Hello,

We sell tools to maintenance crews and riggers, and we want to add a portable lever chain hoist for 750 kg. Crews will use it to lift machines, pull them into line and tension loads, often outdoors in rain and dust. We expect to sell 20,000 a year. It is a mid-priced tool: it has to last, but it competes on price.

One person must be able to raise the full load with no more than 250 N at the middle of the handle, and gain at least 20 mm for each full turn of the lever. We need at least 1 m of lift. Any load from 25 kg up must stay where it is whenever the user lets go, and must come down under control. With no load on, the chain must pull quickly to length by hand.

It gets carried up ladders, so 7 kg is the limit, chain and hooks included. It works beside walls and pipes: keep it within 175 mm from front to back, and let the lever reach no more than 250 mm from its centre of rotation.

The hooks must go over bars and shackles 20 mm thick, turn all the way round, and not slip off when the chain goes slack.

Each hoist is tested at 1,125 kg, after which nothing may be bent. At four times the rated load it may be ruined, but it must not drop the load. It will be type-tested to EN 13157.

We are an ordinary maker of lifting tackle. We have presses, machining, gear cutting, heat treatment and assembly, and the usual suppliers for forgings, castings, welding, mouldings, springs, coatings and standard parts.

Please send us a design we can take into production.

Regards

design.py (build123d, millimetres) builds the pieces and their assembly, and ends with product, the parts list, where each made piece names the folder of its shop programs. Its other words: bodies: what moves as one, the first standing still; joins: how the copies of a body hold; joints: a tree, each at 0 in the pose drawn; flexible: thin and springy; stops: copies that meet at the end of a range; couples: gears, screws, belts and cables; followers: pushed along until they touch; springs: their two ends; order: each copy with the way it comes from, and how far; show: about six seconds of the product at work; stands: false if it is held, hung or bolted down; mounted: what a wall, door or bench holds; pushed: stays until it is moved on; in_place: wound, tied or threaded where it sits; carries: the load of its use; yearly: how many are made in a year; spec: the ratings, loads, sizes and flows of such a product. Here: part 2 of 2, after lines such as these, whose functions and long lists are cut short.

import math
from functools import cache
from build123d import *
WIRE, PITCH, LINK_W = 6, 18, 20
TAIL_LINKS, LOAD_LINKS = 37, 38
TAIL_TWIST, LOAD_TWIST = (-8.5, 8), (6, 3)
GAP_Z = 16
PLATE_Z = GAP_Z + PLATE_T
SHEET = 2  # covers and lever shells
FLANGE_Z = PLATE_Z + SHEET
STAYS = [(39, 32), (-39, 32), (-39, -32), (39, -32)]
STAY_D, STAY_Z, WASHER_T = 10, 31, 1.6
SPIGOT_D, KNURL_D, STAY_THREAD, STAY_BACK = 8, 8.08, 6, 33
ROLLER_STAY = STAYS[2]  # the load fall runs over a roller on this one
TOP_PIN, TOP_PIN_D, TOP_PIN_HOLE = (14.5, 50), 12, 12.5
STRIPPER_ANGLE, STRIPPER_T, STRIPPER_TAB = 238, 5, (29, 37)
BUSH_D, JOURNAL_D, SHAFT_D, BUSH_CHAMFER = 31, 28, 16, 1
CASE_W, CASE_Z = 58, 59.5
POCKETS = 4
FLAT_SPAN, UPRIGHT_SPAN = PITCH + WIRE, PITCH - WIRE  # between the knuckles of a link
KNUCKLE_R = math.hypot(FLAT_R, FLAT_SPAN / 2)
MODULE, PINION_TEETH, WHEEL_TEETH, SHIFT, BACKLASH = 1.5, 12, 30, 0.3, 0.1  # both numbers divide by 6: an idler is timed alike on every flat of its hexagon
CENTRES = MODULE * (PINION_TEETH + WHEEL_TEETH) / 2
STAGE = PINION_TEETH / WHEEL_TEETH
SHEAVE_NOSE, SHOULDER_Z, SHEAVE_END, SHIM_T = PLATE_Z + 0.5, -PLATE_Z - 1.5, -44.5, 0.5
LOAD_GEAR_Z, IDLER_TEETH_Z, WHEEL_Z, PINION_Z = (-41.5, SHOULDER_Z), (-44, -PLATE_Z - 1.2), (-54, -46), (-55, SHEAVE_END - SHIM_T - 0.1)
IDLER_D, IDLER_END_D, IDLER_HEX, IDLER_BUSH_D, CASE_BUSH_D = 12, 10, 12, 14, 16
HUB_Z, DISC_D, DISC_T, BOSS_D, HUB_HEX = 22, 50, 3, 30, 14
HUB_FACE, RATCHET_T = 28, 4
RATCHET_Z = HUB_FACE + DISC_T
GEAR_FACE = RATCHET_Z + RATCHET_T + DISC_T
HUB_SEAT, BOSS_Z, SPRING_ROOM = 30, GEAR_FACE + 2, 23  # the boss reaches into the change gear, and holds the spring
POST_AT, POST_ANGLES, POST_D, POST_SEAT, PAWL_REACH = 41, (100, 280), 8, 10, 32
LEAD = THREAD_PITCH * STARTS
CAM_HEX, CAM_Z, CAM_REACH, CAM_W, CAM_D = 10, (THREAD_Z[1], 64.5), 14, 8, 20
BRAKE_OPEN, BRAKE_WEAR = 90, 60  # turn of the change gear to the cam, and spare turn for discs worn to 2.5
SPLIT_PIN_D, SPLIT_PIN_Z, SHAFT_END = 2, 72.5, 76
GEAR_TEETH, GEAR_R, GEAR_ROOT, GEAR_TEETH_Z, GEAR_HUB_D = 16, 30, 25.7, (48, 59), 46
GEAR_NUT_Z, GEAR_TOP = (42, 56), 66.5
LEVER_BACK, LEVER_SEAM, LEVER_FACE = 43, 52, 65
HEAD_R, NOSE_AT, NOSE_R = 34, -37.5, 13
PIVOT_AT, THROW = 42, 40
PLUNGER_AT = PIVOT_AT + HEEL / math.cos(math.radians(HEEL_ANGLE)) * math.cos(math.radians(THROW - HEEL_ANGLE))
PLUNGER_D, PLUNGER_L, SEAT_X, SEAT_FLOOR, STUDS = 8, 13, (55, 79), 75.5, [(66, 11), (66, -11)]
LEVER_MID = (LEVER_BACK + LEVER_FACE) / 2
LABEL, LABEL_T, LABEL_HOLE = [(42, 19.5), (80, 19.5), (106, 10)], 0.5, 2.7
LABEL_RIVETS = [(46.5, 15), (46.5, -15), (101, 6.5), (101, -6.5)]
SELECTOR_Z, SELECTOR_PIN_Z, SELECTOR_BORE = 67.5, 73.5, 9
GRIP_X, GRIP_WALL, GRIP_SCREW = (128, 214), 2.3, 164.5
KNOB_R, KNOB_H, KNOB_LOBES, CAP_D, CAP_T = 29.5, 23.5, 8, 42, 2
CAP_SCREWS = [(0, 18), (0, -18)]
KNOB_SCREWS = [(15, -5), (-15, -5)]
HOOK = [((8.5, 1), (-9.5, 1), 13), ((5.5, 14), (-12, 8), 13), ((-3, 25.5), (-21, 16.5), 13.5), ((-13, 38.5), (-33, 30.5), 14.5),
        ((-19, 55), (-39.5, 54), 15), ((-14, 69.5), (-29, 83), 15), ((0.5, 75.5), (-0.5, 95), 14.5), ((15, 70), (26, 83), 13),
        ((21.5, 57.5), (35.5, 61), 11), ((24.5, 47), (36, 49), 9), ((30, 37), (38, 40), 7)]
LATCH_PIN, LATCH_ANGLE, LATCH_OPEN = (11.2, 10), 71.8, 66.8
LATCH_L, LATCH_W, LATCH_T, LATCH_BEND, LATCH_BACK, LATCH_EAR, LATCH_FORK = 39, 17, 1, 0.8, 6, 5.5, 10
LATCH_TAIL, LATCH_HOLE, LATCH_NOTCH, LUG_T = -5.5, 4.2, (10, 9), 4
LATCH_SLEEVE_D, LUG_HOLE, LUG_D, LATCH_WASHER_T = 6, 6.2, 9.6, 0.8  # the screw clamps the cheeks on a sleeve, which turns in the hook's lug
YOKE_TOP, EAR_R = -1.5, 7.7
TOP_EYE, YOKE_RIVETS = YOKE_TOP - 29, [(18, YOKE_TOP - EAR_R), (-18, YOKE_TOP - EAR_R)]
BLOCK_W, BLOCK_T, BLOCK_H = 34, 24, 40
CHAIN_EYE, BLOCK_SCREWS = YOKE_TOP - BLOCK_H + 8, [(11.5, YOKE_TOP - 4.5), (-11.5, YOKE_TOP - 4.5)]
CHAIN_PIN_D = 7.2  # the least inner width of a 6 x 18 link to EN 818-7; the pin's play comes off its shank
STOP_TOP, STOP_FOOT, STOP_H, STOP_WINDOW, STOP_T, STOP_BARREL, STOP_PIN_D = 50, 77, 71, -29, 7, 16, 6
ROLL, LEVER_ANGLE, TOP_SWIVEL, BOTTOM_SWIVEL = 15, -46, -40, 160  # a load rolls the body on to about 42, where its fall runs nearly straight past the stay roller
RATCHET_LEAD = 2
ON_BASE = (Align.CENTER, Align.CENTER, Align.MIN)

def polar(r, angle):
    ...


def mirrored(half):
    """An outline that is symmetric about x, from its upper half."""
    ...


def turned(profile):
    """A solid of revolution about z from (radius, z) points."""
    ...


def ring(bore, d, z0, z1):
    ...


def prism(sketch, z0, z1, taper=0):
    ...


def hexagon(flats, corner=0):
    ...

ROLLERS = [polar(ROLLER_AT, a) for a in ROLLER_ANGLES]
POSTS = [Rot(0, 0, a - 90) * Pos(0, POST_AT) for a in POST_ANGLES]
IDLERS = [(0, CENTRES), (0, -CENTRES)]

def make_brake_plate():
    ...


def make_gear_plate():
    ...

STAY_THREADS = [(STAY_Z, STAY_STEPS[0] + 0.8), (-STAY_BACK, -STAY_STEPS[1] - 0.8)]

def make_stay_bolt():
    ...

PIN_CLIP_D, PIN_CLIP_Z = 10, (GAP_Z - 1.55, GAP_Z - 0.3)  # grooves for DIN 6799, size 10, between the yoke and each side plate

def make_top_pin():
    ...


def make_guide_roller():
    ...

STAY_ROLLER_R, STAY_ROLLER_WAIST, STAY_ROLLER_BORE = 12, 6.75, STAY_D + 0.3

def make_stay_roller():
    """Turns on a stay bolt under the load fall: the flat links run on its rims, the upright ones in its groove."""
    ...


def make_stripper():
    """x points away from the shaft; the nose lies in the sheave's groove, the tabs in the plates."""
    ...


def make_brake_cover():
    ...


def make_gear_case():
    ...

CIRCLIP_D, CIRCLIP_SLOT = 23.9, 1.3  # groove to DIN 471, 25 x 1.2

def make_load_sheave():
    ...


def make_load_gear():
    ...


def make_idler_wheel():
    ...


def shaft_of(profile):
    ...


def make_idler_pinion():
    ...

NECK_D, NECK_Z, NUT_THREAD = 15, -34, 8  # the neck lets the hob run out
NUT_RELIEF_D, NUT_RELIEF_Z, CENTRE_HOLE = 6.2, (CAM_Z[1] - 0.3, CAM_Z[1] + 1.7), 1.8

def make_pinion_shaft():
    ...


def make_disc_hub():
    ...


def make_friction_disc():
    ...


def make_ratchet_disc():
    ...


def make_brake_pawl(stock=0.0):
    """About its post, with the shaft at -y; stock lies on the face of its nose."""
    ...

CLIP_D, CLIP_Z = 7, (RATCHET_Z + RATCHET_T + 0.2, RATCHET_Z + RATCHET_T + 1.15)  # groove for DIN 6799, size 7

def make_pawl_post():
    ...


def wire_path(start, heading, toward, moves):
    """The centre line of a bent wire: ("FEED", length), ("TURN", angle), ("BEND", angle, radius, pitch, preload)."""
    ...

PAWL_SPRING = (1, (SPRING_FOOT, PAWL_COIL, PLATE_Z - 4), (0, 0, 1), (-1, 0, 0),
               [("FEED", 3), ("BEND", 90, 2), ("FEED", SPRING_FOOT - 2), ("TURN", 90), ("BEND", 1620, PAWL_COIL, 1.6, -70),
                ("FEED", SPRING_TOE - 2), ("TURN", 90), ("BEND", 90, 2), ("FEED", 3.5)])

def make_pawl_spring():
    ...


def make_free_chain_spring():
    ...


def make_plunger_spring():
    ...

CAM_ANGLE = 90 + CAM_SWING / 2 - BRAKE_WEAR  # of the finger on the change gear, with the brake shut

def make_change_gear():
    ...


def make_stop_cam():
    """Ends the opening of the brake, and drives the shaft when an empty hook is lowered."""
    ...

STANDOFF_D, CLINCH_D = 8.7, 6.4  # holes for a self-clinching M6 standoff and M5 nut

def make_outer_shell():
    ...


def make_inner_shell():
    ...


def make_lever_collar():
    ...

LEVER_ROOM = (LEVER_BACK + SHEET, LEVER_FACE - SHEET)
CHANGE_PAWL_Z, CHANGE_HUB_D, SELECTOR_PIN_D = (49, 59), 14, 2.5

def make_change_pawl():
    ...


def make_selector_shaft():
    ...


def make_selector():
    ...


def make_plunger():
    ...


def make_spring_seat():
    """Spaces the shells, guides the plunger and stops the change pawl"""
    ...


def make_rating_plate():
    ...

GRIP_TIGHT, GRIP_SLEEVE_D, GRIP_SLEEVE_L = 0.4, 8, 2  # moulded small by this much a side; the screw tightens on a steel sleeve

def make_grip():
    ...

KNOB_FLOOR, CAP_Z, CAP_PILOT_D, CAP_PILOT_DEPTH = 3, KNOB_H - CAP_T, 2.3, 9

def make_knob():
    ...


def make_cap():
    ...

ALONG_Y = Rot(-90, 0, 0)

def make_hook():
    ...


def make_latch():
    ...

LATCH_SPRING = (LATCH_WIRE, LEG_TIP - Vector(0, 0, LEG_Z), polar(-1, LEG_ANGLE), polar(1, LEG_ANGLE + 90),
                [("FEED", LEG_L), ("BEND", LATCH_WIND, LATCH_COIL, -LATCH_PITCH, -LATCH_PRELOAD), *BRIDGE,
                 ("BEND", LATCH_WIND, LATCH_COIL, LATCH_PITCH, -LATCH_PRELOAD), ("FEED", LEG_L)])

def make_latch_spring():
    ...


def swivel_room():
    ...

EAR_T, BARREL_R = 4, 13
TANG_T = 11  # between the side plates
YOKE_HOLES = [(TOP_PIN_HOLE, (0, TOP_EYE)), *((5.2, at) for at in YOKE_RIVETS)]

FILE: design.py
def yoke_casting():
    with BuildPart() as yoke:
        with BuildSketch() as outline:
            with Locations((0, YOKE_RIVETS[0][1])):
                SlotCenterToCenter(2 * YOKE_RIVETS[0][0], 2 * EAR_R)
            Polygon((-22.5, -14.5), (-11.5, -22.5), (-11.5, TOP_EYE), (11.5, TOP_EYE), (11.5, -22.5), (22.5, -14.5), align=None)
        extrude(amount=EAR_T)
        fillet(yoke.edges().group_by(Axis.Z)[-1], 1)
        add(ALONG_Y * shaft_of([(BARREL_R - 4, -24), (BARREL_R, -20), (BARREL_R, YOKE_TOP - 1), (BARREL_R - 1, YOKE_TOP)]))
        with BuildSketch():
            SlotCenterPoint((0, TOP_EYE + 2), (0, TOP_EYE), 23.5)
        extrude(amount=TANG_T)
        with Locations((0, TOP_EYE)):
            Cylinder(9.5, PIN_CLIP_Z[0] - 0.3, align=ON_BASE)
            Hole(TOP_PIN_HOLE / 2 - 0.6)
        split(bisect_by=Plane.XY)
        add(swivel_room(), mode=Mode.SUBTRACT)
    return yoke.part


def make_top_yoke():
    """One half; the halves meet on z = 0."""
    with BuildPart() as yoke:
        add(yoke_casting())
        for d, at in YOKE_HOLES:
            with Locations(at):
                Hole(d / 2)
    return yoke.part


BLOCK_SEAT, BLOCK_GRIP, BLOCK_HOLE = 7, BLOCK_T + 4, 4.5  # half the grip of the two screws; the grip of the chain pin

def link_room():
    with BuildSketch() as room:
        SlotCenterPoint((0, CHAIN_EYE - 6), (0, CHAIN_EYE - 0.2), LINK_W + 1.5)
    return prism(room.sketch, 0, WIRE / 2 + 0.5)


def block_casting():
    with BuildPart() as yoke:
        with BuildSketch(Plane.XZ.offset(-YOKE_TOP)):
            RectangleRounded(BLOCK_W, BLOCK_T, 11)
        extrude(amount=BLOCK_H)
        fillet(yoke.edges().group_by(Axis.Y)[-1], 2.5)
        with BuildPart() as rim:
            with BuildSketch(Plane.XZ.offset(BLOCK_H - YOKE_TOP - 4.5)):
                RectangleRounded(BLOCK_W + 4, BLOCK_GRIP - 0.6, 13)
            extrude(amount=4.5)
            fillet(rim.edges().filter_by(Plane.XZ), 1.2)
        with Locations((0, CHAIN_EYE)):
            Cylinder(6.5, BLOCK_GRIP / 2, align=ON_BASE)
        split(bisect_by=Plane.XY)
        add([swivel_room(), link_room()], mode=Mode.SUBTRACT)
        with Locations(*((x, y, BLOCK_SEAT) for x, y in BLOCK_SCREWS)):
            Cylinder(5, BLOCK_T, align=ON_BASE, mode=Mode.SUBTRACT)
    return yoke.part


def make_bottom_yoke():
    """One half; the halves meet on z = 0."""
    with BuildPart() as yoke:
        add(block_casting())
        with Locations((0, CHAIN_EYE)):
            Hole(CHAIN_PIN_D / 2)
        with Locations(*BLOCK_SCREWS):
            Hole(BLOCK_HOLE / 2)
    return yoke.part


CHAIN_PIN_HEAD, CHAIN_PIN_THREAD, CHAIN_PIN_SOCKET = 4, 6, 5


def chain_pin_profile(end_d=CHAIN_PIN_THREAD):
    r = CHAIN_PIN_D / 2 - 0.05
    return [(end_d / 2 - 0.5, -BLOCK_GRIP - 8.5), (end_d / 2, -BLOCK_GRIP - 8), (end_d / 2, 2 - BLOCK_GRIP), (CHAIN_PIN_THREAD / 2, 2.5 - BLOCK_GRIP),
            (r, 3.5 - BLOCK_GRIP), (r, 0), (5.5, 0), (5.5, CHAIN_PIN_HEAD - 0.5), (5, CHAIN_PIN_HEAD)]


def make_chain_pin():
    with BuildPart() as pin:
        add(shaft_of(chain_pin_profile()))
        add(prism(hexagon(CHAIN_PIN_SOCKET), CHAIN_PIN_HEAD - 3, CHAIN_PIN_HEAD), mode=Mode.SUBTRACT)
    return pin.part


def stop_casting():
    """The barrel lies along x; the loop hangs toward -y."""
    top, foot = STOP_TOP / 2, STOP_FOOT / 2
    with BuildPart() as stop:
        with BuildSketch() as outline:
            with BuildLine():
                Polyline((foot, 4 - STOP_H), (top - 0.5, 0), (0.5 - top, 0), (-foot, 4 - STOP_H))
                ThreePointArc((-foot, 4 - STOP_H), (0, -STOP_H), (foot, 4 - STOP_H))
            make_face()
            with BuildLine():
                Polyline((foot - 7.5, 11 - STOP_H), (top - 1.5, STOP_WINDOW), (1.5 - top, STOP_WINDOW), (7.5 - foot, 11 - STOP_H))
                ThreePointArc((7.5 - foot, 11 - STOP_H), (0, 8 - STOP_H), (foot - 7.5, 11 - STOP_H))
            make_face(mode=Mode.SUBTRACT)
            fillet([v for v in outline.vertices() if v.Y < -1], 3.5)
        extrude(amount=STOP_T / 2, both=True)
        fillet([e for face in stop.faces().filter_by(Plane.XY) for e in face.edges() if e.center().Y < -1], 1.5)
        with BuildPart() as barrel:
            with BuildSketch(Plane.YZ):
                Circle(STOP_BARREL / 2)
                flank = polar(STOP_BARREL / 2, 105)
                Polygon(*mirrored([(-24, 2), (flank.X, flank.Y)]), align=None)
            extrude(amount=top + 1, both=True)
        with BuildSketch():  # for the last link
            SlotCenterPoint((0, 0), (0, -9), WIRE + 1)
        extrude(amount=STOP_BARREL, both=True, mode=Mode.SUBTRACT)
    return stop.part


def make_end_stop():
    with BuildPart() as stop:
        add(stop_casting())
        Cylinder(STOP_PIN_D / 2, 2 * STOP_TOP, rotation=(0, 90, 0), mode=Mode.SUBTRACT)
    return stop.part


# ---------------------------------------------------------------- bought parts
def make_chain_link():
    r = (LINK_W - WIRE) / 2
    with BuildPart() as link:
        with BuildSketch(mode=Mode.PRIVATE) as centre_line:
            SlotOverall(PITCH + WIRE, 2 * r)
        with BuildSketch(Plane.YZ):
            with Locations((r, 0)):
                Circle(WIRE / 2)
        sweep(path=centre_line.sketch.wire())
    return link.part


def make_screw(d, length, head_d, head_h, drive, dome=0.3):
    """Socket, button and pan head screws; dome is the radius on the head's edge."""
    with BuildPart() as screw:
        Cylinder(head_d / 2, head_h, align=ON_BASE)
        fillet(screw.edges().group_by(Axis.Z)[-1], dome)
        add(prism(hexagon(drive), head_h / 2, head_h), mode=Mode.SUBTRACT)
        add(shaft_of([(0.38 * d, -length), (d / 2, -length + 0.12 * d), (d / 2, 0)]))
    return screw.part


def nut_blank(flats, height):
    with BuildPart() as nut:
        add(prism(hexagon(flats), 0, height))
        add(shaft_of([(flats / 2, 0), (0.6 * flats, 0.08 * flats), (0.6 * flats, height - 0.08 * flats), (flats / 2, height)]), mode=Mode.INTERSECT)
    return nut.part


def make_hexagon_bolt():
    with BuildPart() as bolt:
        add(nut_blank(10, 4))
        add(shaft_of([(2.4, -12), (3, -11.4), (3, 0)]))
    return bolt.part


def make_lock_nut(d, flats, hex_h, height):
    with BuildPart() as nut:
        add(nut_blank(flats, hex_h))
        add(shaft_of([(0.47 * flats, hex_h), (0.47 * flats, height - 0.6), (0.4 * flats, height)]))
        Hole(d / 2)
    return nut.part


def make_castle_nut():
    with BuildPart() as nut:
        add(nut_blank(13, 9.5))
        Hole(NUT_THREAD / 2)
        with Locations((0, 0, 6.5)), PolarLocations(0, 3, 30):
            Box(20, 2.5, 4, align=ON_BASE, mode=Mode.SUBTRACT)
    return nut.part


def make_split_pin():
    """ISO 1234, 2 x 16, opened beyond the castle nut; it lies along y."""
    with BuildPart() as pin:
        Cylinder(0.87, 14, rotation=(90, 0, 0))
        with Locations((0, 8, 0)):
            Torus(1.3, 0.45, rotation=(0, 90, 0))
        with Locations((0, -6.9, 0)):
            for side in (1, -1):
                Cylinder(0.45, 4, rotation=(90, side * 60, 0), align=ON_BASE)
    return pin.part


def make_rivet(d, grip):
    with BuildPart() as rivet:
        with BuildSketch(Plane.XZ):
            with BuildLine():
                Polyline((0.875 * d, 0), (d / 2, 0), (d / 2, -grip), (0.875 * d, -grip))
                RadiusArc((0.875 * d, 0), (0, 0.6 * d), -0.94 * d)
                RadiusArc((0.875 * d, -grip), (0, -grip - 0.6 * d), 0.94 * d)
                Line((0, 0.6 * d), (0, -grip - 0.6 * d))
            make_face()
        revolve(axis=Axis.Z)
    return rivet.part


def make_spring_pin(d, length, lead_in):
    """ISO 8752, heavy duty; it runs down from z = 0."""
    with BuildPart() as pin:
        add(turned([(0.3 * d, 0), (0.4 * d, 0), (d / 2, -lead_in), (d / 2, lead_in - length), (0.4 * d, -length), (0.3 * d, -length)]))
        with Locations((0, -d / 2, -length / 2)):
            Box(0.12 * d, d, length, mode=Mode.SUBTRACT)
    return pin.part


def make_e_clip(groove_d, d, thickness, gap):
    with BuildPart() as clip:
        add(ring(groove_d, d, 0, thickness))
        with Locations((0, -groove_d, 0)):
            Box(gap, 2 * groove_d, 3, mode=Mode.SUBTRACT)
    return clip.part


def make_composite_bush(bore, d, flange_d, length):
    """Rolled from steel strip lined with bronze and PTFE; it takes its size from an H7 seat. The flange stands on z = 0."""
    wall = (d - bore) / 2
    with BuildPart() as bush:
        add(turned([(bore / 2, wall - length), (d / 2 - 0.2, wall - length), (d / 2, wall - length + 0.6), (d / 2, 0), (flange_d / 2, 0), (flange_d / 2, wall), (bore / 2, wall)]))
        fillet(bush.edges().filter_by(GeomType.CIRCLE).group_by(Axis.Z)[-1].sort_by(SortBy.RADIUS)[0], 0.9 * wall)
        with Locations((0, -flange_d / 2, 0)):  # the strip's joint
            Box(0.2, flange_d, 3 * length, mode=Mode.SUBTRACT)
    return bush.part


def make_case_bush():
    """Oil-soaked sintered bronze, 10 x 16 x 8; sold oversize, it closes to H7 in an H7 seat. The flange stands on z = 0."""
    with BuildPart() as bush:
        add([ring(IDLER_END_D, 22, 0, 3), ring(IDLER_END_D, CASE_BUSH_D, -5, 0)])
        rims = bush.edges().filter_by(GeomType.CIRCLE).group_by(Axis.Z)
        chamfer(rims[0] + rims[-1], 0.4)
    return bush.part


def make_circlip():
    """DIN 471, 25 x 1.2, as it sits in its groove."""
    inner, width, lug, gap = CIRCLIP_D / 2, 3, 4.4, 4.2
    with BuildPart() as clip:
        with BuildSketch():
            with Locations((0, 0.2 * width)):
                Circle(inner + 0.8 * width)
            Rectangle(gap + 8, inner + lug, align=(Align.CENTER, Align.MAX))
            Circle(inner + lug, mode=Mode.INTERSECT)
            Circle(inner, mode=Mode.SUBTRACT)
            Rectangle(gap, inner + 2 * lug, align=(Align.CENTER, Align.MAX), mode=Mode.SUBTRACT)
            with Locations(*((side * (gap / 2 + 2), -13.75) for side in (1, -1))):  # for the pliers
                Circle(1, mode=Mode.SUBTRACT)
        extrude(amount=1.2)
    return clip.part


def make_clinch_nut():
    return turned([(2.5, -0.9), (CLINCH_D / 2, -0.9), (CLINCH_D / 2, 0), (4.35, 0), (4.35, 2), (2.5, 2)])


# ---------------------------------------------------------------- gear timing and the run of the chain
def meshing(angle, teeth, other_teeth, toward):
    """The angle of a gear that meshes with one at the given angle, and lies in the direction toward from it."""
    return toward + 180 + 180 / other_teeth - (angle - toward) * teeth / other_teeth


SHAFT_ANGLE = LEVER_ANGLE + CAM_ANGLE
IDLER_ANGLE = meshing(SHAFT_ANGLE, PINION_TEETH, WHEEL_TEETH, ROLL + 90)
SHEAVE_ANGLE = 112 + (meshing(IDLER_ANGLE, PINION_TEETH, WHEEL_TEETH, ROLL + 270) + 180 / POCKETS - 112) % (360 / WHEEL_TEETH)  # of the top pocket
STAY = Vector(ROLLER_STAY).rotate(Axis.Z, ROLL)
DRAPE_R = math.hypot(LINK_W / 2 + STAY_ROLLER_WAIST, UPRIGHT_SPAN / 2)
WRAP = math.degrees(math.atan2(STAY.Y, STAY.X) - math.acos((KNUCKLE_R - DRAPE_R) / STAY.length)) % 360
LINKS = range(-TAIL_LINKS, LOAD_LINKS + 1)  # even ones lie flat on the sheave
FLEXING = range(-6, 11)


def track(s):
    """The line on which the knuckles run: up the tail, round the sheave, over the stay roller and down the load fall."""
    wrap, slant, drape = KNUCKLE_R * math.radians(WRAP), math.sqrt(STAY.length**2 - (KNUCKLE_R - DRAPE_R) ** 2), DRAPE_R * math.radians(180 - WRAP)
    if s < 0:
        return Vector(KNUCKLE_R, s)
    if s < wrap + slant:
        return polar(KNUCKLE_R, math.degrees(min(s, wrap) / KNUCKLE_R)) + polar(max(s - wrap, 0), WRAP + 90)
    s -= wrap + slant
    return STAY + polar(DRAPE_R, WRAP + math.degrees(min(s, drape) / DRAPE_R)) - Vector(0, max(s - drape, 0))


@cache
def knuckles(turn=0.0):
    """Link i lies between knuckles i and i + 1, when the sheave has turned clockwise by this angle."""
    along = {0: KNUCKLE_R * (math.radians(SHEAVE_ANGLE - turn) - math.asin(FLAT_SPAN / 2 / KNUCKLE_R))}
    for way, links in ((1, range(LINKS.stop)), (-1, range(-1, LINKS.start - 1, -1))):
        for i in links:
            s, span = along[i + (way < 0)], UPRIGHT_SPAN - 0.02 if i % 2 else FLAT_SPAN
            step = span
            for _ in range(6):
                step *= span / (track(s + way * step) - track(s)).length
            along[i + (way > 0)] = s + way * step
    return {i: track(s) for i, s in along.items()}


def heading(i, turn=0.0):
    way = knuckles(turn)[i + 1] - knuckles(turn)[i]
    return math.degrees(math.atan2(way.Y, way.X))


def twist(i):
    angle, links = LOAD_TWIST if i > 0 else TAIL_TWIST
    return angle * min(max(i - FLEXING.stop + 1, FLEXING.start - i, 0), links)


# ---------------------------------------------------------------- places
BLOCK_DROP = knuckles()[LINKS.stop].Y + (WIRE + CHAIN_PIN_D) / 2 - 0.04  # of the chain pin, below the shaft
HEIGHT = HOOK[6][1][1] - CHAIN_EYE - BLOCK_DROP  # of the shaft above the floor
AXIS = Location((0, 0, HEIGHT), (90, 0, 0))
BODY, LEVER = AXIS * Rot(0, 0, ROLL), AXIS * Rot(0, 0, LEVER_ANGLE)
FLIP = Rot(180, 0, 0)
SHEAVE = AXIS * Rot(0, 0, SHEAVE_ANGLE - 180 / POCKETS)
SHAFT = AXIS * Rot(0, 0, SHAFT_ANGLE)
PIVOT = LEVER * Pos(PIVOT_AT, 0) * Rot(0, 0, THROW)
PLUNGER = LEVER * Pos(PLUNGER_AT, 0, LEVER_MID) * Rot(0, 90, 0)
TOP = AXIS * Pos(Vector(TOP_PIN).rotate(Axis.Z, ROLL)) * Pos(0, -TOP_EYE)
BOTTOM = AXIS * Pos(knuckles()[LINKS.stop].X, BLOCK_DROP) * Rot(0, 90 + twist(LOAD_LINKS), 0) * Rot(0, 0, 180) * Pos(0, -CHAIN_EYE)
HOOKS = [TOP * Rot(0, TOP_SWIVEL, 0), Pos(BOTTOM.position) * Rot(0, 0, BOTTOM_SWIVEL) * Rot(-90, 0, 0)]
PIVOTS = [hook * Pos(LATCH_PIN) for hook in HOOKS]
END_STOP = AXIS * Pos(knuckles()[LINKS.start] + Vector(0, (STOP_PIN_D - WIRE) / 2 + 0.02)) * Rot(0, 90 + twist(-TAIL_LINKS), 0)


def link_place(i):
    middle = (knuckles()[i] + knuckles()[i + 1]) / 2
    return AXIS * Pos(middle) * Rot(0, twist(i), 0) * Rot(0, 0, heading(i)) * Rot(0 if i % 2 else 90, 0, 0)


if __name__ == "__main__":
    link, hook, latch, latch_spring = make_chain_link(), make_hook(), make_latch(), make_latch_spring()
    top_yoke, bottom_yoke, stay, roller = make_top_yoke(), make_bottom_yoke(), make_stay_bolt(), make_guide_roller()
    sheave_bush, idler_bush = make_composite_bush(JOURNAL_D, BUSH_D, 38, 6.5), make_composite_bush(IDLER_D, IDLER_BUSH_D, 20, 7)
    case_bush, idler_pinion, idler_wheel = make_case_bush(), make_idler_pinion(), make_idler_wheel()

    disc, post, pawl, pawl_spring = make_friction_disc(), make_pawl_post(), make_brake_pawl(), make_pawl_spring()
    nut4, nut5, nut6 = make_lock_nut(4, 7, 3.2, 5), make_lock_nut(5, 8, 4.7, 6.2), make_lock_nut(6, 10, 5.2, 7)
    latch_screw, yoke_screw, knob_screw = (make_screw(4, length, 7, 4, 3) for length in (25, 20, 10))
    cap_screw, latch_washer = make_screw(2.9, 9.5, 5.5, 2.4, 2, 1.2), ring(4.3, 9, 0, LATCH_WASHER_T)
    latch_sleeve = ring(LATCH_HOLE, LATCH_SLEEVE_D, LATCH_T - LATCH_W / 2, LATCH_W / 2 - LATCH_T)
    yoke_rivet, label_rivet, washer6 = make_rivet(5, 2 * EAR_T), make_rivet(2.5, SHEET + LABEL_T), ring(6.4, 12, 0, WASHER_T)
    clip, pin_clip = make_e_clip(CLIP_D, 14, 0.9, 5.8), make_e_clip(PIN_CLIP_D, 20, 1.2, 8.3)
    stud = shaft_of([(2.5, 0), (2.5, 29.4), (1.9, 30)])
    idlers = [AXIS * Rot(0, 0, side) * Pos(polar(CENTRES, ROLL + 90)) * Rot(0, 0, IDLER_ANGLE) for side in (0, 180)]
    assembly = Compound(children=[
        BODY * Pos(0, 0, GAP_Z) * make_brake_plate(),  # Brake plate-1
        BODY * Pos(0, 0, -PLATE_Z) * make_gear_plate(),  # Gear plate-1
        *[BODY * Rot(0, 0, 90) * side * Pos(0, 0, -GAP_Z) * sheave_bush for side in (FLIP, Pos())],  # Sheave bush
        *[BODY * Pos(*at, -PLATE_Z) * Rot(0, 0, side) * FLIP * idler_bush for at, side in zip(IDLERS, (180, 0))],  # Idler bush
        *[BODY * Pos(at) * stay for at in STAYS],  # Stay bolt
        *[BODY * side * Pos(*at, z) * nut6 for side, z in ((Pos(), FLANGE_Z), (FLIP, FLANGE_Z + WASHER_T)) for at in STAYS],  # Cover nut
        *[BODY * FLIP * Pos(*at, FLANGE_Z) * washer6 for at in STAYS],  # Case washer
        BODY * Pos(ROLLER_STAY) * make_stay_roller(),  # Stay roller-1
        *[BODY * Pos(at) * roller for at in ROLLERS],  # Guide roller
        BODY * Rot(0, 0, STRIPPER_ANGLE) * Rot(90, 0, 0) * Pos(0, 0, -STRIPPER_T / 2) * make_stripper(),  # Stripper-1
        BODY * Pos(TOP_PIN) * make_top_pin(),  # Top pin-1
        *[BODY * Pos(TOP_PIN) * Rot(0, side, 0) * Pos(0, 0, PIN_CLIP_Z[0]) * pin_clip for side in (0, 180)],  # Top pin clip
        BODY * Pos(0, 0, PLATE_Z) * make_brake_cover(),  # Brake cover-1
        BODY * FLIP * Pos(0, 0, PLATE_Z) * make_gear_case(),  # Gear case-1
        *[BODY * Pos(*at, SHEET - CASE_Z) * case_bush for at in IDLERS],  # Case bush
        SHEAVE * make_load_sheave(),  # Load sheave-1
        SHEAVE * make_load_gear(),  # Load gear-1
        SHEAVE * Pos(0, 0, LOAD_GEAR_Z[0] - 1.25) * make_circlip(),  # Circlip-1
        *[at * idler_pinion for at in idlers],  # Idler pinion
        *[at * idler_wheel for at in idlers],  # Idler wheel
        SHAFT * make_pinion_shaft(),  # Pinion shaft-1
        SHAFT * ring(SHAFT_D, 22, PINION_Z[1], PINION_Z[1] + SHIM_T),  # Thrust washer-1
        SHAFT * make_disc_hub(),  # Disc hub-1
        *[SHAFT * Pos(0, 0, z) * disc for z in (HUB_FACE, GEAR_FACE - DISC_T)],  # Friction disc
        BODY * Rot(0, 0, POST_ANGLES[0] - PAWL_REACH - RATCHET_LEAD) * Pos(0, 0, RATCHET_Z) * make_ratchet_disc(),  # Ratchet disc-1
        *[BODY * at * post for at in POSTS],  # Pawl post
        *[BODY * at * Pos(0, 0, RATCHET_Z) * pawl for at in POSTS],  # Brake pawl
        *[BODY * at * pawl_spring for at in POSTS],  # Pawl spring
        *[BODY * at * Pos(0, 0, CLIP_Z[0]) * clip for at in POSTS],  # Pawl clip
        SHAFT * Pos(0, 0, HUB_SEAT) * make_free_chain_spring(),  # Free-chain spring-1
        LEVER * make_change_gear(),  # Change gear-1
        SHAFT * make_stop_cam(),  # Stop cam-1
        SHAFT * Pos(0, 0, CAM_Z[1]) * make_castle_nut(),  # Castle nut-1
        SHAFT * Pos(0, 0, SPLIT_PIN_Z) * make_split_pin(),  # Split pin-1
        LEVER * Pos(0, 0, GEAR_TOP) * make_knob(),  # Knob-1
        *[LEVER * Pos(*at, GEAR_TOP + KNOB_FLOOR) * knob_screw for at in KNOB_SCREWS],  # Knob screw
        LEVER * Pos(0, 0, GEAR_TOP + CAP_Z) * make_cap(),  # Cap-1
        *[LEVER * Pos(*at, GEAR_TOP + KNOB_H) * cap_screw for at in CAP_SCREWS],  # Cap screw
        LEVER * make_lever_collar(),  # Lever collar-1
        LEVER * Pos(0, 0, LEVER_SEAM) * FLIP * make_inner_shell(),  # Inner shell-1
        LEVER * Pos(0, 0, LEVER_SEAM) * make_outer_shell(),  # Outer shell-1
        LEVER * Pos(NOSE_AT, 0, LEVER_BACK) * ring(6, STANDOFF_D, 0, 20),  # Standoff-1
        LEVER * Pos(NOSE_AT, 0, LEVER_FACE) * washer6,  # Lever washer-1
        LEVER * Pos(NOSE_AT, 0, LEVER_FACE + WASHER_T) * make_hexagon_bolt(),  # Lever bolt-1
        *[LEVER * Pos(*at, LEVER_FACE) * FLIP * stud for at in STUDS],  # Lever stud
        *[LEVER * Pos(*at, LEVER_BACK) * FLIP * nut5 for at in STUDS],  # Lever nut
        LEVER * make_spring_seat(),  # Spring seat-1
        PLUNGER * make_plunger(),  # Plunger-1
        PLUNGER * Pos(0, 0, PLUNGER_L) * make_plunger_spring(),  # Plunger spring-1
        PIVOT * make_change_pawl(),  # Change pawl-1
        PIVOT * make_selector_shaft(),  # Selector shaft-1
        PIVOT * Pos(0, 0, SELECTOR_Z) * make_selector(),  # Selector-1
        PIVOT * Pos(0, -6, SELECTOR_PIN_Z) * Rot(90, 0, 0) * make_spring_pin(SELECTOR_PIN_D, 12, 0.5),  # Selector pin-1
        LEVER * Pos(0, 0, LEVER_FACE) * make_rating_plate(),  # Rating plate-1
        *[LEVER * Pos(*at, LEVER_FACE + LABEL_T) * label_rivet for at in LABEL_RIVETS],  # Plate rivet
        LEVER * Pos(0, 0, (LEVER_SEAM + LEVER_FACE) / 2) * make_grip(),  # Grip-1
        LEVER * Pos(GRIP_SCREW, 0, LEVER_ROOM[1]) * FLIP * make_clinch_nut(),  # Grip nut-1
        LEVER * Pos(GRIP_SCREW, 0, LEVER_FACE) * ring(5.3, GRIP_SLEEVE_D, 0, GRIP_SLEEVE_L),  # Grip sleeve-1
        LEVER * Pos(GRIP_SCREW, 0, LEVER_FACE + GRIP_SLEEVE_L) * make_screw(5, 8, 9.5, 2.75, 3, 2.3),  # Grip screw-1
        *[at * hook for at in HOOKS],  # Hook
        *[at * Rot(0, 0, LATCH_ANGLE) * latch for at in PIVOTS],  # Latch
        *[at * latch_spring for at in PIVOTS],  # Latch spring
        *[at * latch_sleeve for at in PIVOTS],  # Latch sleeve
        *[at * side * Pos(0, 0, LATCH_W / 2) * latch_washer for side in (Pos(), FLIP) for at in PIVOTS],  # Latch washer
        *[at * Pos(0, 0, LATCH_W / 2 + LATCH_WASHER_T) * latch_screw for at in PIVOTS],  # Latch screw
        *[at * FLIP * Pos(0, 0, LATCH_W / 2 + LATCH_WASHER_T) * nut4 for at in PIVOTS],  # Latch nut
        *[TOP * Rot(0, side, 0) * top_yoke for side in (0, 180)],  # Top yoke
        *[TOP * Pos(*at, EAR_T) * yoke_rivet for at in YOKE_RIVETS],  # Yoke rivet
        *[BOTTOM * Rot(0, side, 0) * bottom_yoke for side in (0, 180)],  # Bottom yoke
        *[BOTTOM * Pos(*at, -BLOCK_SEAT) * FLIP * yoke_screw for at in BLOCK_SCREWS],  # Yoke screw
        *[BOTTOM * Pos(*at, BLOCK_SEAT) * nut4 for at in BLOCK_SCREWS],  # Yoke nut
        BOTTOM * Pos(0, CHAIN_EYE, -BLOCK_GRIP / 2) * FLIP * make_chain_pin(),  # Chain pin-1
        BOTTOM * Pos(0, CHAIN_EYE, BLOCK_GRIP / 2) * nut6,  # Chain pin nut-1
        END_STOP * make_end_stop(),  # End stop-1
        END_STOP * Pos(-STOP_TOP / 2 - 1, 0) * Rot(0, -90, 0) * make_spring_pin(STOP_PIN_D, 50, 1.3),  # End stop pin-1
        *[link_place(i) * link for i in LINKS],  # Chain link
    ])


# ---------------------------------------------------------------- the product
def each(name, count):
    return [f"{name}-{k + 1}" for k in range(count)]


def one(*names):
    return [f"{name}-1" for name in names]


def spot(place, x=0, y=0, z=0):
    return list((place * Pos(x, y, z)).position)


def way(place, x=0, y=0, z=1):
    return list((place * Pos(x, y, z)).position - place.position)


def link_name(i):
    return f"Chain link-{i - LINKS.start + 1}"


def inward(i):
    """The next link toward the sheave."""
    return i - 1 if i > 0 else i + 1


def link_body(i):
    return f"link {min(max(i, FLEXING[0]), FLEXING[-1])}" if i else "sheave"


def made(name, material, finish, **more):
    return {name: {"folder": name.lower().replace(" ", "_").replace("-", "_"), "material": material, "finish": finish, **more}}


def thread(male, d, pitch, start, end):
    return {"male": male, "d": d, "pitch": pitch, "from": start, "to": end}


def hinge(name, on, moves, place, axis=(0, 0, -1), **more):
    return {"name": name, "type": "hinge", "on": on, "moves": moves, "at": spot(place), "axis": way(place, *axis), **more}


def put(copies, direction, travel, **more):
    return {"put": copies, "from": direction, "travel": travel, **more}


def hook_steps(k):
    pivot = PIVOTS[k - 1]
    latch = {"put": [f"Latch-{k}"], "turn": {"at": spot(pivot), "axis": way(pivot), "angle": 35}, "path": [way(pivot, *polar(11.5, LATCH_ANGLE - 55)), way(pivot, z=25)]}
    return [{"put": [f"Hook-{k}"]}, put([f"Latch spring-{k}"], way(pivot, 1, 0.6, 0), 12), put([f"Latch sleeve-{k}"], way(pivot), 18), latch,
            put([f"Latch washer-{k}"], way(pivot), 5), put([f"Latch screw-{k}"], way(pivot), 25),
            put([f"Latch washer-{k + 2}"], way(pivot, z=-1), 10), put([f"Latch nut-{k}"], way(pivot, z=-1), 10)]


def lifted(drive):
    turn = drive * STAGE**2
    bend = lambda i, t: heading(i, t) - heading(inward(i), t)
    return {f"link {i}": (bend(i, 0.0) - bend(i, turn) + 180) % 360 - 180 for i in FLEXING if i}


def show():
    up, stroke, lash = 2 * THROW, 4 * 360 / GEAR_TEETH, 1.55
    scenes = [{"move": {"latch 2": LATCH_OPEN, "selector": THROW}, "seconds": 0.4}, {"move": {"latch 2": 0, "bottom swivel": 60, "lever": -stroke / 2}, "seconds": 0.4}]
    for k in range(5):
        scenes += [{"move": {"selector": up}, "seconds": 0.08}, {"move": {"lever": lash - stroke / 2}, "seconds": 0.04}]
        scenes += [{"move": {"lever": lash + stroke * (part / 4 - 0.5), **lifted(stroke * (k + part / 4))}, "seconds": 0.16, "steady": True} for part in (1, 2, 3, 4)]
        scenes += [{"move": {"selector": up - 13, "lever": stroke / 2 - 2}, "seconds": 0.06}, {"move": {"lever": -stroke / 2}, "seconds": 0.3}]
    return scenes + [{"move": {"selector": up}, "seconds": 0.1}]


FRONT, BACK, UP = [0, -1, 0], [0, 1, 0], [0, 0, 1]
ORANGE, BLACK, ZINC, YELLOW, DARK = "#f0340f paint", "black paint", "zinc steel", "brass", "blackened steel"
GEAR_STEEL, ALLOY_STEEL, BOLT_STEEL = "case-hardening steel 16MnCr5", "alloy steel 42CrMo4", "bolt steel 23MnB4"
BUSH_STRIP = "mild steel strip with sintered bronze and PTFE lining"
RATED, PULL = 750 * 9.81, 250  # newtons on the hook, and of the arm on the grip
CHAIN_R = POCKETS * PITCH / math.pi  # the load's mean arm on the sheave
HOOK_SET = ("Hook", "Latch spring")
SPRING_ENDS = {name: [wire_path(*route[1:]) @ end for end in (first, 1)] for name, route, first in (("pawl", PAWL_SPRING, 0), ("latch", LATCH_SPRING, 0.5))}

product = {
    "name": "Ratchet lever chain hoist, 750 kg",
    "yearly": 20000,
    "pieces": {
        **made("Brake plate", "structural steel S355", BLACK),
        **made("Gear plate", "structural steel S355", BLACK),
        **made("Stay bolt", BOLT_STEEL, YELLOW, threads=[thread(True, STAY_THREAD, 1, [0, 0, tip], [0, 0, end]) for tip, end in STAY_THREADS]),
        **made("Stay roller", "steel C45", YELLOW),
        **made("Guide roller", "steel C45", YELLOW),
        **made("Stripper", "structural steel S355", YELLOW),
        **made("Top pin", ALLOY_STEEL, DARK),
        **made("Brake cover", "steel DC01", ORANGE),
        **made("Gear case", "steel DC01", ORANGE),
        **made("Load sheave", GEAR_STEEL, DARK),
        **made("Load gear", GEAR_STEEL, DARK),
        **made("Idler pinion", GEAR_STEEL, DARK),
        **made("Idler wheel", GEAR_STEEL, DARK),
        **made("Pinion shaft", GEAR_STEEL, DARK, threads=[thread(True, NUT_THREAD, 1.25, [0, 0, SHAFT_END], [0, 0, NUT_RELIEF_Z[1]])]),
        **made("Disc hub", "steel C45", DARK),
        **made("Friction disc", "bakelite", "#5a4a3a plastic"),
        **made("Ratchet disc", "steel C45", DARK),
        **made("Pawl post", GEAR_STEEL, DARK, set=True),
        **made("Brake pawl", "steel C45", DARK),
        **made("Pawl spring", "spring steel", DARK, flexible=True),
        **made("Free-chain spring", "spring steel", DARK),
        **made("Change gear", ALLOY_STEEL, DARK, threads=[thread(False, 4, 0.7, [x, y, GEAR_TOP], [x, y, GEAR_TOP - 9]) for x, y in KNOB_SCREWS]),
        **made("Stop cam", ALLOY_STEEL, DARK),
        **made("Knob", "aluminium A380", BLACK),
        **made("Cap", "ASA", "white plastic"),
        **made("Lever collar", "mild steel S235", ZINC, set=True),
        **made("Inner shell", "mild steel S235", ORANGE),
        **made("Outer shell", "structural steel S355", ORANGE),
        **made("Spring seat", "sintered steel", DARK),
        **made("Plunger", GEAR_STEEL, DARK),
        **made("Plunger spring", "spring steel", DARK),
        **made("Change pawl", "sintered steel", DARK),
        **made("Selector shaft", BOLT_STEEL, ZINC),
        **made("Selector", "zinc", ORANGE),
        **made("Rating plate", "aluminium 5052-H32", "white paint"),
        **made("Grip", "rubber NBR", "black rubber"),
        **made("Hook", ALLOY_STEEL, BLACK),
        **made("Latch", "structural steel S355", YELLOW),
        **made("Latch spring", "spring steel", DARK, flexible=True),
        **made("Top yoke", ALLOY_STEEL, BLACK),
        **made("Bottom yoke", ALLOY_STEEL, BLACK),
        **made("Chain pin", ALLOY_STEEL, DARK, threads=[thread(True, CHAIN_PIN_THREAD, 1, [0, 0, -BLOCK_GRIP - 8.5], [0, 0, 1.5 - BLOCK_GRIP])]),
        **made("End stop", "cast steel", BLACK),
        "Chain link": {"bought": "load chain EN 818-7 6 x 18, grade T, zinc-plated, cut to length", "material": ALLOY_STEEL, "finish": ZINC, "grams": 14.2},
        "Sheave bush": {"bought": "flanged composite bush 28 x 31 x 6.5, flange 38", "material": BUSH_STRIP, "finish": "tin-plated steel", "grams": 11},
        "Idler bush": {"bought": "flanged composite bush 12 x 14 x 7, flange 20", "material": BUSH_STRIP, "finish": "tin-plated steel", "grams": 3.35},
        "Case bush": {"bought": "flanged sintered bush 10 x 16 x 8, flange 22 x 3", "material": "sintered bronze SINT-A50, oil-soaked", "finish": "bronze", "grams": 10},
        "Cover nut": {"bought": "ISO7040 M6", "finish": ZINC},
        "Case washer": {"bought": "ISO7089 M6", "finish": ZINC},
        "Top pin clip": {"bought": "DIN6799 10"},
        "Chain pin nut": {"bought": "ISO7040 M6", "finish": DARK},
        "Lever nut": {"bought": "ISO7040 M5"},
        "Latch nut": {"bought": "ISO10511 M4"},
        "Yoke nut": {"bought": "ISO10511 M4", "finish": DARK},
        "Latch screw": {"bought": "ISO4762 M4x25", "finish": DARK},
        "Latch sleeve": {"bought": "spacer sleeve 4.2 x 6 x 15, zinc-plated steel", "material": "steel", "finish": ZINC, "grams": 1.7},
        "Latch washer": {"bought": "ISO7089 M4", "finish": YELLOW},
        "Yoke screw": {"bought": "ISO4762 M4x20", "finish": DARK},

        "Knob screw": {"bought": "ISO4762 M4x10"},
        "Cap screw": {"bought": "TAPPING 2.9x9.5", "finish": DARK},
        "Grip screw": {"bought": "ISO7380 M5x8", "finish": ZINC},
        "Grip sleeve": {"bought": "spacer sleeve 5.3 x 8 x 2, zinc-plated steel", "material": "steel", "finish": ZINC, "grams": 0.4},
        "Grip nut": {"bought": "CLINCH M5"},
        "Lever bolt": {"bought": "ISO4017 M6x12", "finish": ZINC},
        "Lever washer": {"bought": "ISO7089 M6", "finish": ZINC},
        "Lever stud": {"bought": "STUD M5x30"},
        "Standoff": {"bought": "STANDOFF M6x20"},
        "Yoke rivet": {"bought": "RIVET 5x8", "finish": BLACK},
        "Plate rivet": {"bought": "RIVET 2.5x2.5", "finish": "aluminium"},
        "Pawl clip": {"bought": "DIN6799 7"},
        "Circlip": {"bought": "shaft circlip DIN 471 25 x 1.2, groove 23.9 x 1.3", "material": "spring steel", "finish": DARK, "grams": 1.8, "flexible": True},
        "Thrust washer": {"bought": "shim ring 16 x 22 x 0.5, steel, DIN 988", "material": "steel", "finish": "steel", "grams": 0.7},
        "Castle nut": {"bought": "castle nut DIN 935 M8", "material": "steel", "finish": ZINC, "grams": 6, "threads": [thread(False, NUT_THREAD, 1.25, [0, 0, 0], [0, 0, 9.5])]},
        "Split pin": {"bought": "opened split pin ISO1234 2 x 16, zinc-plated steel", "material": "mild steel", "finish": ZINC, "grams": 0.4, "flexible": True},
        "Selector pin": {"bought": "slotted spring pin ISO 8752 2.5 x 12, heavy duty, 4.38 kN", "material": "spring steel", "finish": DARK, "grams": 0.3},
        "End stop pin": {"bought": "slotted spring pin ISO 8752 6 x 50, heavy duty, 26.04 kN", "material": "spring steel", "finish": "steel", "grams": 6.6},
    },
    "bodies": {
        "top hook": one(*HOOK_SET),
        "top yoke": each("Top yoke", 2) + each("Yoke rivet", 2),
        "frame": one("Brake plate", "Gear plate", "Stripper", "Top pin", "Brake cover", "Gear case") + each("Stay bolt", 4) + each("Cover nut", 8) + each("Case washer", 4)
        + [copy for name in ("Sheave bush", "Idler bush", "Case bush", "Top pin clip", "Pawl post", "Pawl spring", "Pawl clip") for copy in each(name, 2)],
        "stay roller": one("Stay roller"),
        "shaft": one("Pinion shaft", "Thrust washer", "Disc hub", "Free-chain spring", "Stop cam", "Castle nut", "Split pin")
        + each("Friction disc", 2),  # the discs lie loose on the hub's boss
        "ratchet": one("Ratchet disc"),
        "change gear": one("Change gear", "Knob", "Cap") + each("Knob screw", 2) + each("Cap screw", 2),
        "lever": one("Lever collar", "Inner shell", "Outer shell", "Standoff", "Lever washer", "Lever bolt", "Spring seat", "Plunger spring", "Rating plate")
        + one("Grip", "Grip nut", "Grip sleeve", "Grip screw") + each("Lever stud", 2) + each("Lever nut", 2) + each("Plate rivet", 4),
        "selector": one("Change pawl", "Selector shaft", "Selector", "Selector pin"),
        "plunger": one("Plunger"),
        **{f"{body} {k}": [f"{name}-{k}" for name in names] for k in (1, 2)
           for body, names in (("idler", ["Idler pinion", "Idler wheel"]), ("pawl", ["Brake pawl"]), ("roller", ["Guide roller"]))},
        **{f"latch {k}": [f"Latch-{k}", f"Latch sleeve-{k}", f"Latch screw-{k}", f"Latch nut-{k}", f"Latch washer-{k}", f"Latch washer-{k + 2}"] for k in (1, 2)},
        **{link_body(i): [link_name(j) for j in LINKS if link_body(j) == link_body(i)] for i in FLEXING},
        "bottom hook": [f"{name}-2" for name in HOOK_SET],
    },
    "joins": [
        ["Sheave bush-1", "Brake plate-1", "press"], ["Sheave bush-2", "Gear plate-1", "press"],
        *([copy, "Gear plate-1", "press"] for copy in each("Idler bush", 2) + each("Stay bolt", 4)),
        *([copy, "Gear case-1", "press"] for copy in each("Case bush", 2)),
        *([copy, "Brake plate-1", "stake"] for copy in each("Pawl post", 2)),
        ["Lever collar-1", "Inner shell-1", "stake"], ["Standoff-1", "Inner shell-1", "press"],
        *([copy, "Outer shell-1", "press"] for copy in each("Lever stud", 2) + one("Grip nut")),
        ["Selector pin-1", "Selector-1", "press"], ["Selector pin-1", "Selector shaft-1", "press"], ["End stop pin-1", "End stop-1", "press"],
        ["Grip-1", "Outer shell-1", "press"],
        *([copy, "Change gear-1", "glue"] for copy in each("Knob screw", 2)), ["Lever bolt-1", "Standoff-1", "glue"], ["Grip screw-1", "Grip nut-1", "glue"],  # thread lock
        *([link_name(i), link_name(inward(i)), "linked"] for i in LINKS if i not in FLEXING),
        [link_name(LINKS[0]), "End stop pin-1", "linked"], [link_name(LINKS[-1]), "Chain pin-1", "linked"],
    ],
    "joints": [
        hinge("top swivel", "top hook", "top yoke", TOP, (0, 1, 0)),
        hinge("top pin", "top yoke", "frame", BODY * Pos(TOP_PIN), slack=True),
        # The shaft runs free once the knob has opened the brake; under load it turns back only by slipping on the standing ratchet
        hinge("drive", "frame", "shaft", AXIS, after={"selector": THROW}, holds_by=["Friction disc-1", "Ratchet disc-1"]),
        hinge("slip", "shaft", "ratchet", AXIS, holds_by=["Friction disc-2", "Ratchet disc-1"]),
        {**hinge("brake", "shaft", "change gear", AXIS, (0, 0, 1), range=[0, BRAKE_OPEN], after={"selector": THROW}), "type": "screw", "pitch": LEAD},
        hinge("lever", "frame", "lever", AXIS, after={"selector": THROW}, holds_by="hand"),  # all round in neutral; set up or down, it drives one way and ratchets back
        hinge("selector", "lever", "selector", PIVOT, range=[0, 2 * THROW], holds_by=["Plunger-1", "Change pawl-1"]),
        {"name": "plunger", "type": "slide", "on": "lever", "moves": "plunger", "at": spot(PLUNGER), "axis": way(PLUNGER), "range": [-0.2, 1.5]},  # as far as the heel moves it
        hinge("sheave", "frame", "sheave", AXIS),
        *(hinge(f"idler {k}", "frame", f"idler {k}", BODY * Pos(at)) for k, at in enumerate(IDLERS, 1)),
        *(hinge(f"pawl {k}", "frame", f"pawl {k}", BODY * at, (0, 0, 1), range=[-1, 10]) for k, at in enumerate(POSTS, 1)),  # as far as the teeth lift it
        *(hinge(f"roller {k}", "frame", f"roller {k}", BODY * Pos(at)) for k, at in enumerate(ROLLERS, 1)),
        hinge("stay roller", "frame", "stay roller", BODY * Pos(ROLLER_STAY)),
        *(hinge(f"link {i}", link_body(inward(i)), link_body(i), AXIS * Pos(knuckles()[i + (i < 0)]), slack=True) for i in FLEXING if i),
        hinge("bottom swivel", link_body(LOAD_LINKS), "bottom hook", BOTTOM, (0, 1, 0)),
        *(hinge(f"latch {k}", on, f"latch {k}", PIVOTS[k - 1], (0, 0, 1), range=[0, LATCH_OPEN]) for k, on in ((1, "top hook"), (2, "bottom hook"))),
    ],
    "stops": [
        {"joint": "brake", "at": 0, "between": ["Change gear-1", "Friction disc-2"]},
        {"joint": "brake", "at": BRAKE_OPEN, "between": ["Change gear-1", "Stop cam-1"]},
        *({"joint": "selector", "at": at, "between": ["Change pawl-1", "Spring seat-1"]} for at in (0, 2 * THROW)),
        *({"joint": f"latch {k}", "at": at, "between": [f"Latch-{k}", f"Hook-{k}"]} for k in (1, 2) for at in (0, LATCH_OPEN)),
    ],
    "couples": [
        *({"follows": f"idler {k}", "drive": "drive", "ratio": -STAGE, "between": [f"Idler wheel-{k}", "Pinion shaft-1"]} for k in (1, 2)),
        {"follows": "sheave", "drive": "idler 1", "ratio": -STAGE, "between": ["Load gear-1", "Idler pinion-1"]},
    ],
    "followers": [
        {"joint": "drive", "between": ["Change gear-1", "Change pawl-1"], "pushed": True},  # the change gear drives the shaft by screwing the brake shut
        *({"joint": f"pawl {k}", "between": [f"Brake pawl-{k}", "Ratchet disc-1"], "toward": -1} for k in (1, 2)),
        {"joint": "plunger", "between": ["Plunger-1", "Change pawl-1"], "toward": -1},
    ],
    "springs": [
        {"copy": "Free-chain spring-1", "from": ["shaft", spot(AXIS, z=HUB_SEAT)], "to": ["change gear", spot(AXIS, z=GEAR_NUT_Z[0])]},
        {"copy": "Plunger spring-1", "from": ["lever", spot(LEVER, SEAT_FLOOR, 0, LEVER_MID)], "to": ["plunger", spot(PLUNGER, z=PLUNGER_L)]},
        *({"copy": f"Pawl spring-{k}", "from": ["frame", spot(BODY * at, *SPRING_ENDS["pawl"][0])], "to": [f"pawl {k}", spot(BODY * at, *SPRING_ENDS["pawl"][1])]}
          for k, at in enumerate(POSTS, 1)),
        *({"copy": f"Latch spring-{k}", "from": [on, spot(PIVOTS[k - 1], *SPRING_ENDS["latch"][0])], "to": [f"latch {k}", spot(PIVOTS[k - 1], *SPRING_ENDS["latch"][1])]}
          for k, on in ((1, "top hook"), (2, "bottom hook"))),
    ],
    "order": [
        {"put": ["Gear plate-1"]},
        put(each("Idler bush", 2), BACK, 10), put(["Sheave bush-2"], FRONT, 10), put(each("Stay bolt", 4), FRONT, 20),
        put(["Stay roller-1"], FRONT, 50), put(each("Guide roller", 2) + one("Load sheave", "Stripper"), FRONT, 32),  # the rollers' bearings are greased
        {"group": "brake plate", "steps": [{"put": ["Brake plate-1"]}, put(["Sheave bush-1"], BACK, 10), put(each("Pawl post", 2), FRONT, 10)]},
        put(["@brake plate"], FRONT, 20),
        put(["Load gear-1"], BACK, 25), put(["Circlip-1"], BACK, 8), put(["Thrust washer-1"], BACK, 5), put(["Pinion shaft-1"], BACK, 125),
        put(each("Idler pinion", 2), BACK, 40), put(each("Idler wheel", 2), BACK, 20),  # a second idler that is out of time stands half a tooth off, and its wheel won't go on; the teeth are greased
        {"group": "top hook", "steps": [*hook_steps(1), put(["Top yoke-1"], FRONT, 20), put(["Top yoke-2"], BACK, 20), put(each("Yoke rivet", 2), FRONT, 15)]},
        put(["@top hook"], UP, 40), put(["Top pin-1"], FRONT, 45), put(each("Top pin clip", 2), way(BODY, 0, 1, 0), 25),
        {"group": "gear case", "steps": [{"put": ["Gear case-1"]}, put(each("Case bush", 2), FRONT, 40)]},
        put(["@gear case"], BACK, 45), put(each("Case washer", 4), BACK, 12), put(each("Cover nut", 8)[4:], BACK, 12),
        put(["Disc hub-1"], FRONT, 60), put(["Friction disc-1"], FRONT, 55), put(["Ratchet disc-1"], FRONT, 50), put(["Friction disc-2"], FRONT, 45),
        put(each("Pawl spring", 2), FRONT, 25), put(each("Brake pawl", 2), FRONT, 10),
        *(put([f"Pawl clip-{k}"], way(BODY * at, 0, 1, 0), 12) for k, at in enumerate(POSTS, 1)),
        put(["Free-chain spring-1"], FRONT, 45),
        {"group": "brake cover", "steps": [{"put": ["Inner shell-1"]}, put(["Standoff-1"], BACK, 25), put(["Brake cover-1"], BACK, 10), put(["Lever collar-1"], BACK, 30)]},
        put(["@brake cover"], FRONT, 60), put(["Change gear-1"], FRONT, 42, lead=LEAD, at=spot(AXIS)), put(each("Cover nut", 3), FRONT, 40),
        {"put": ["Cover nut-4"], "path": [[0, -9, 0], [40, 0, 20]]},  # the inner shell is swung aside, and this nut goes on from the front too
        {"group": "lever", "steps": [
            {"put": ["Outer shell-1"]}, put(each("Lever stud", 2), FRONT, 32), put(["Grip nut-1"], BACK, 15),
            put(["Rating plate-1"], FRONT, 5), put(each("Plate rivet", 4), FRONT, 8),
            {"group": "seat", "steps": [{"put": ["Spring seat-1"]}, put(["Plunger spring-1"], way(PLUNGER, 0, 0, -1), 25), put(["Plunger-1"], way(PLUNGER, 0, 0, -1), 15)]},
            put(["@seat"], BACK, 30), put(["Selector shaft-1"], BACK, 30), put(["Change pawl-1"], BACK, 25),
            put(["Selector-1"], FRONT, 15), put(["Selector pin-1"], way(PIVOT, 0, 1, 0), 15),
            put(["Grip-1"], way(LEVER, 1, 0, 0), 90), put(["Grip sleeve-1"], FRONT, 6), put(["Grip screw-1"], FRONT, 12)]},
        put(["@lever"], FRONT, 45), put(each("Lever nut", 2), BACK, 10), put(["Lever washer-1"], FRONT, 5), put(["Lever bolt-1"], FRONT, 15),
        put(["Stop cam-1"], FRONT, 20),  # its hexagon and the thread's four starts set the brake's opening in steps of 30 degrees
        put(["Castle nut-1"], FRONT, 15), put(["Split pin-1"], way(SHAFT, 0, 1, 0), 20),
        put(["Knob-1"], FRONT, 15), put(each("Knob screw", 2), FRONT, 35), put(["Cap-1"], FRONT, 5), put(each("Cap screw", 2), FRONT, 10),
        *({"put": [link_name(i)], "in_place": "threaded"} for i in sorted(LINKS, key=abs)),
        put(["End stop-1"], [0, 0, -1], 25), put(["End stop pin-1"], way(END_STOP, -1, 0, 0), 55),
        {"group": "bottom block", "steps": [*hook_steps(2), put(["Bottom yoke-1"], way(BOTTOM), 20), put(["Bottom yoke-2"], way(BOTTOM, 0, 0, -1), 20),
                                            put(each("Yoke screw", 2), way(BOTTOM, 0, 0, -1), 25), put(each("Yoke nut", 2), way(BOTTOM), 10)]},
        put(["@bottom block"], [0, 0, -1], 25), put(["Chain pin-1"], way(BOTTOM, 0, 0, -1), 36), put(["Chain pin nut-1"], way(BOTTOM), 12),
    ],
    "show": show(),
    "stands": False,
    "mounted": ["Hook-1"],
    "carries": [{"on": ["Hook-2"], "newtons": RATED}],
    "spec": {
        "size": [None, 155, 965], "grams": 6150,
        "work": [{"drive": "drive", "out": "sheave", "travel": 360 * STAGE**2}],  # the lever drives: 23 of lift a turn, with 200 N on the grip at the rated load
        "loads": [{"joint": "lever", "newtons": PULL}, {"joint": "sheave", "newton_metres": RATED * CHAIN_R / 1000}],
    },
}
product["bodies"]["sheave"] += one("Load sheave", "Load gear", "Circlip")
product["bodies"][link_body(LINKS[0])] += one("End stop", "End stop pin")
product["bodies"][link_body(LINKS[-1])] += each("Bottom yoke", 2) + each("Yoke screw", 2) + each("Yoke nut", 2) + one("Chain pin", "Chain pin nut")
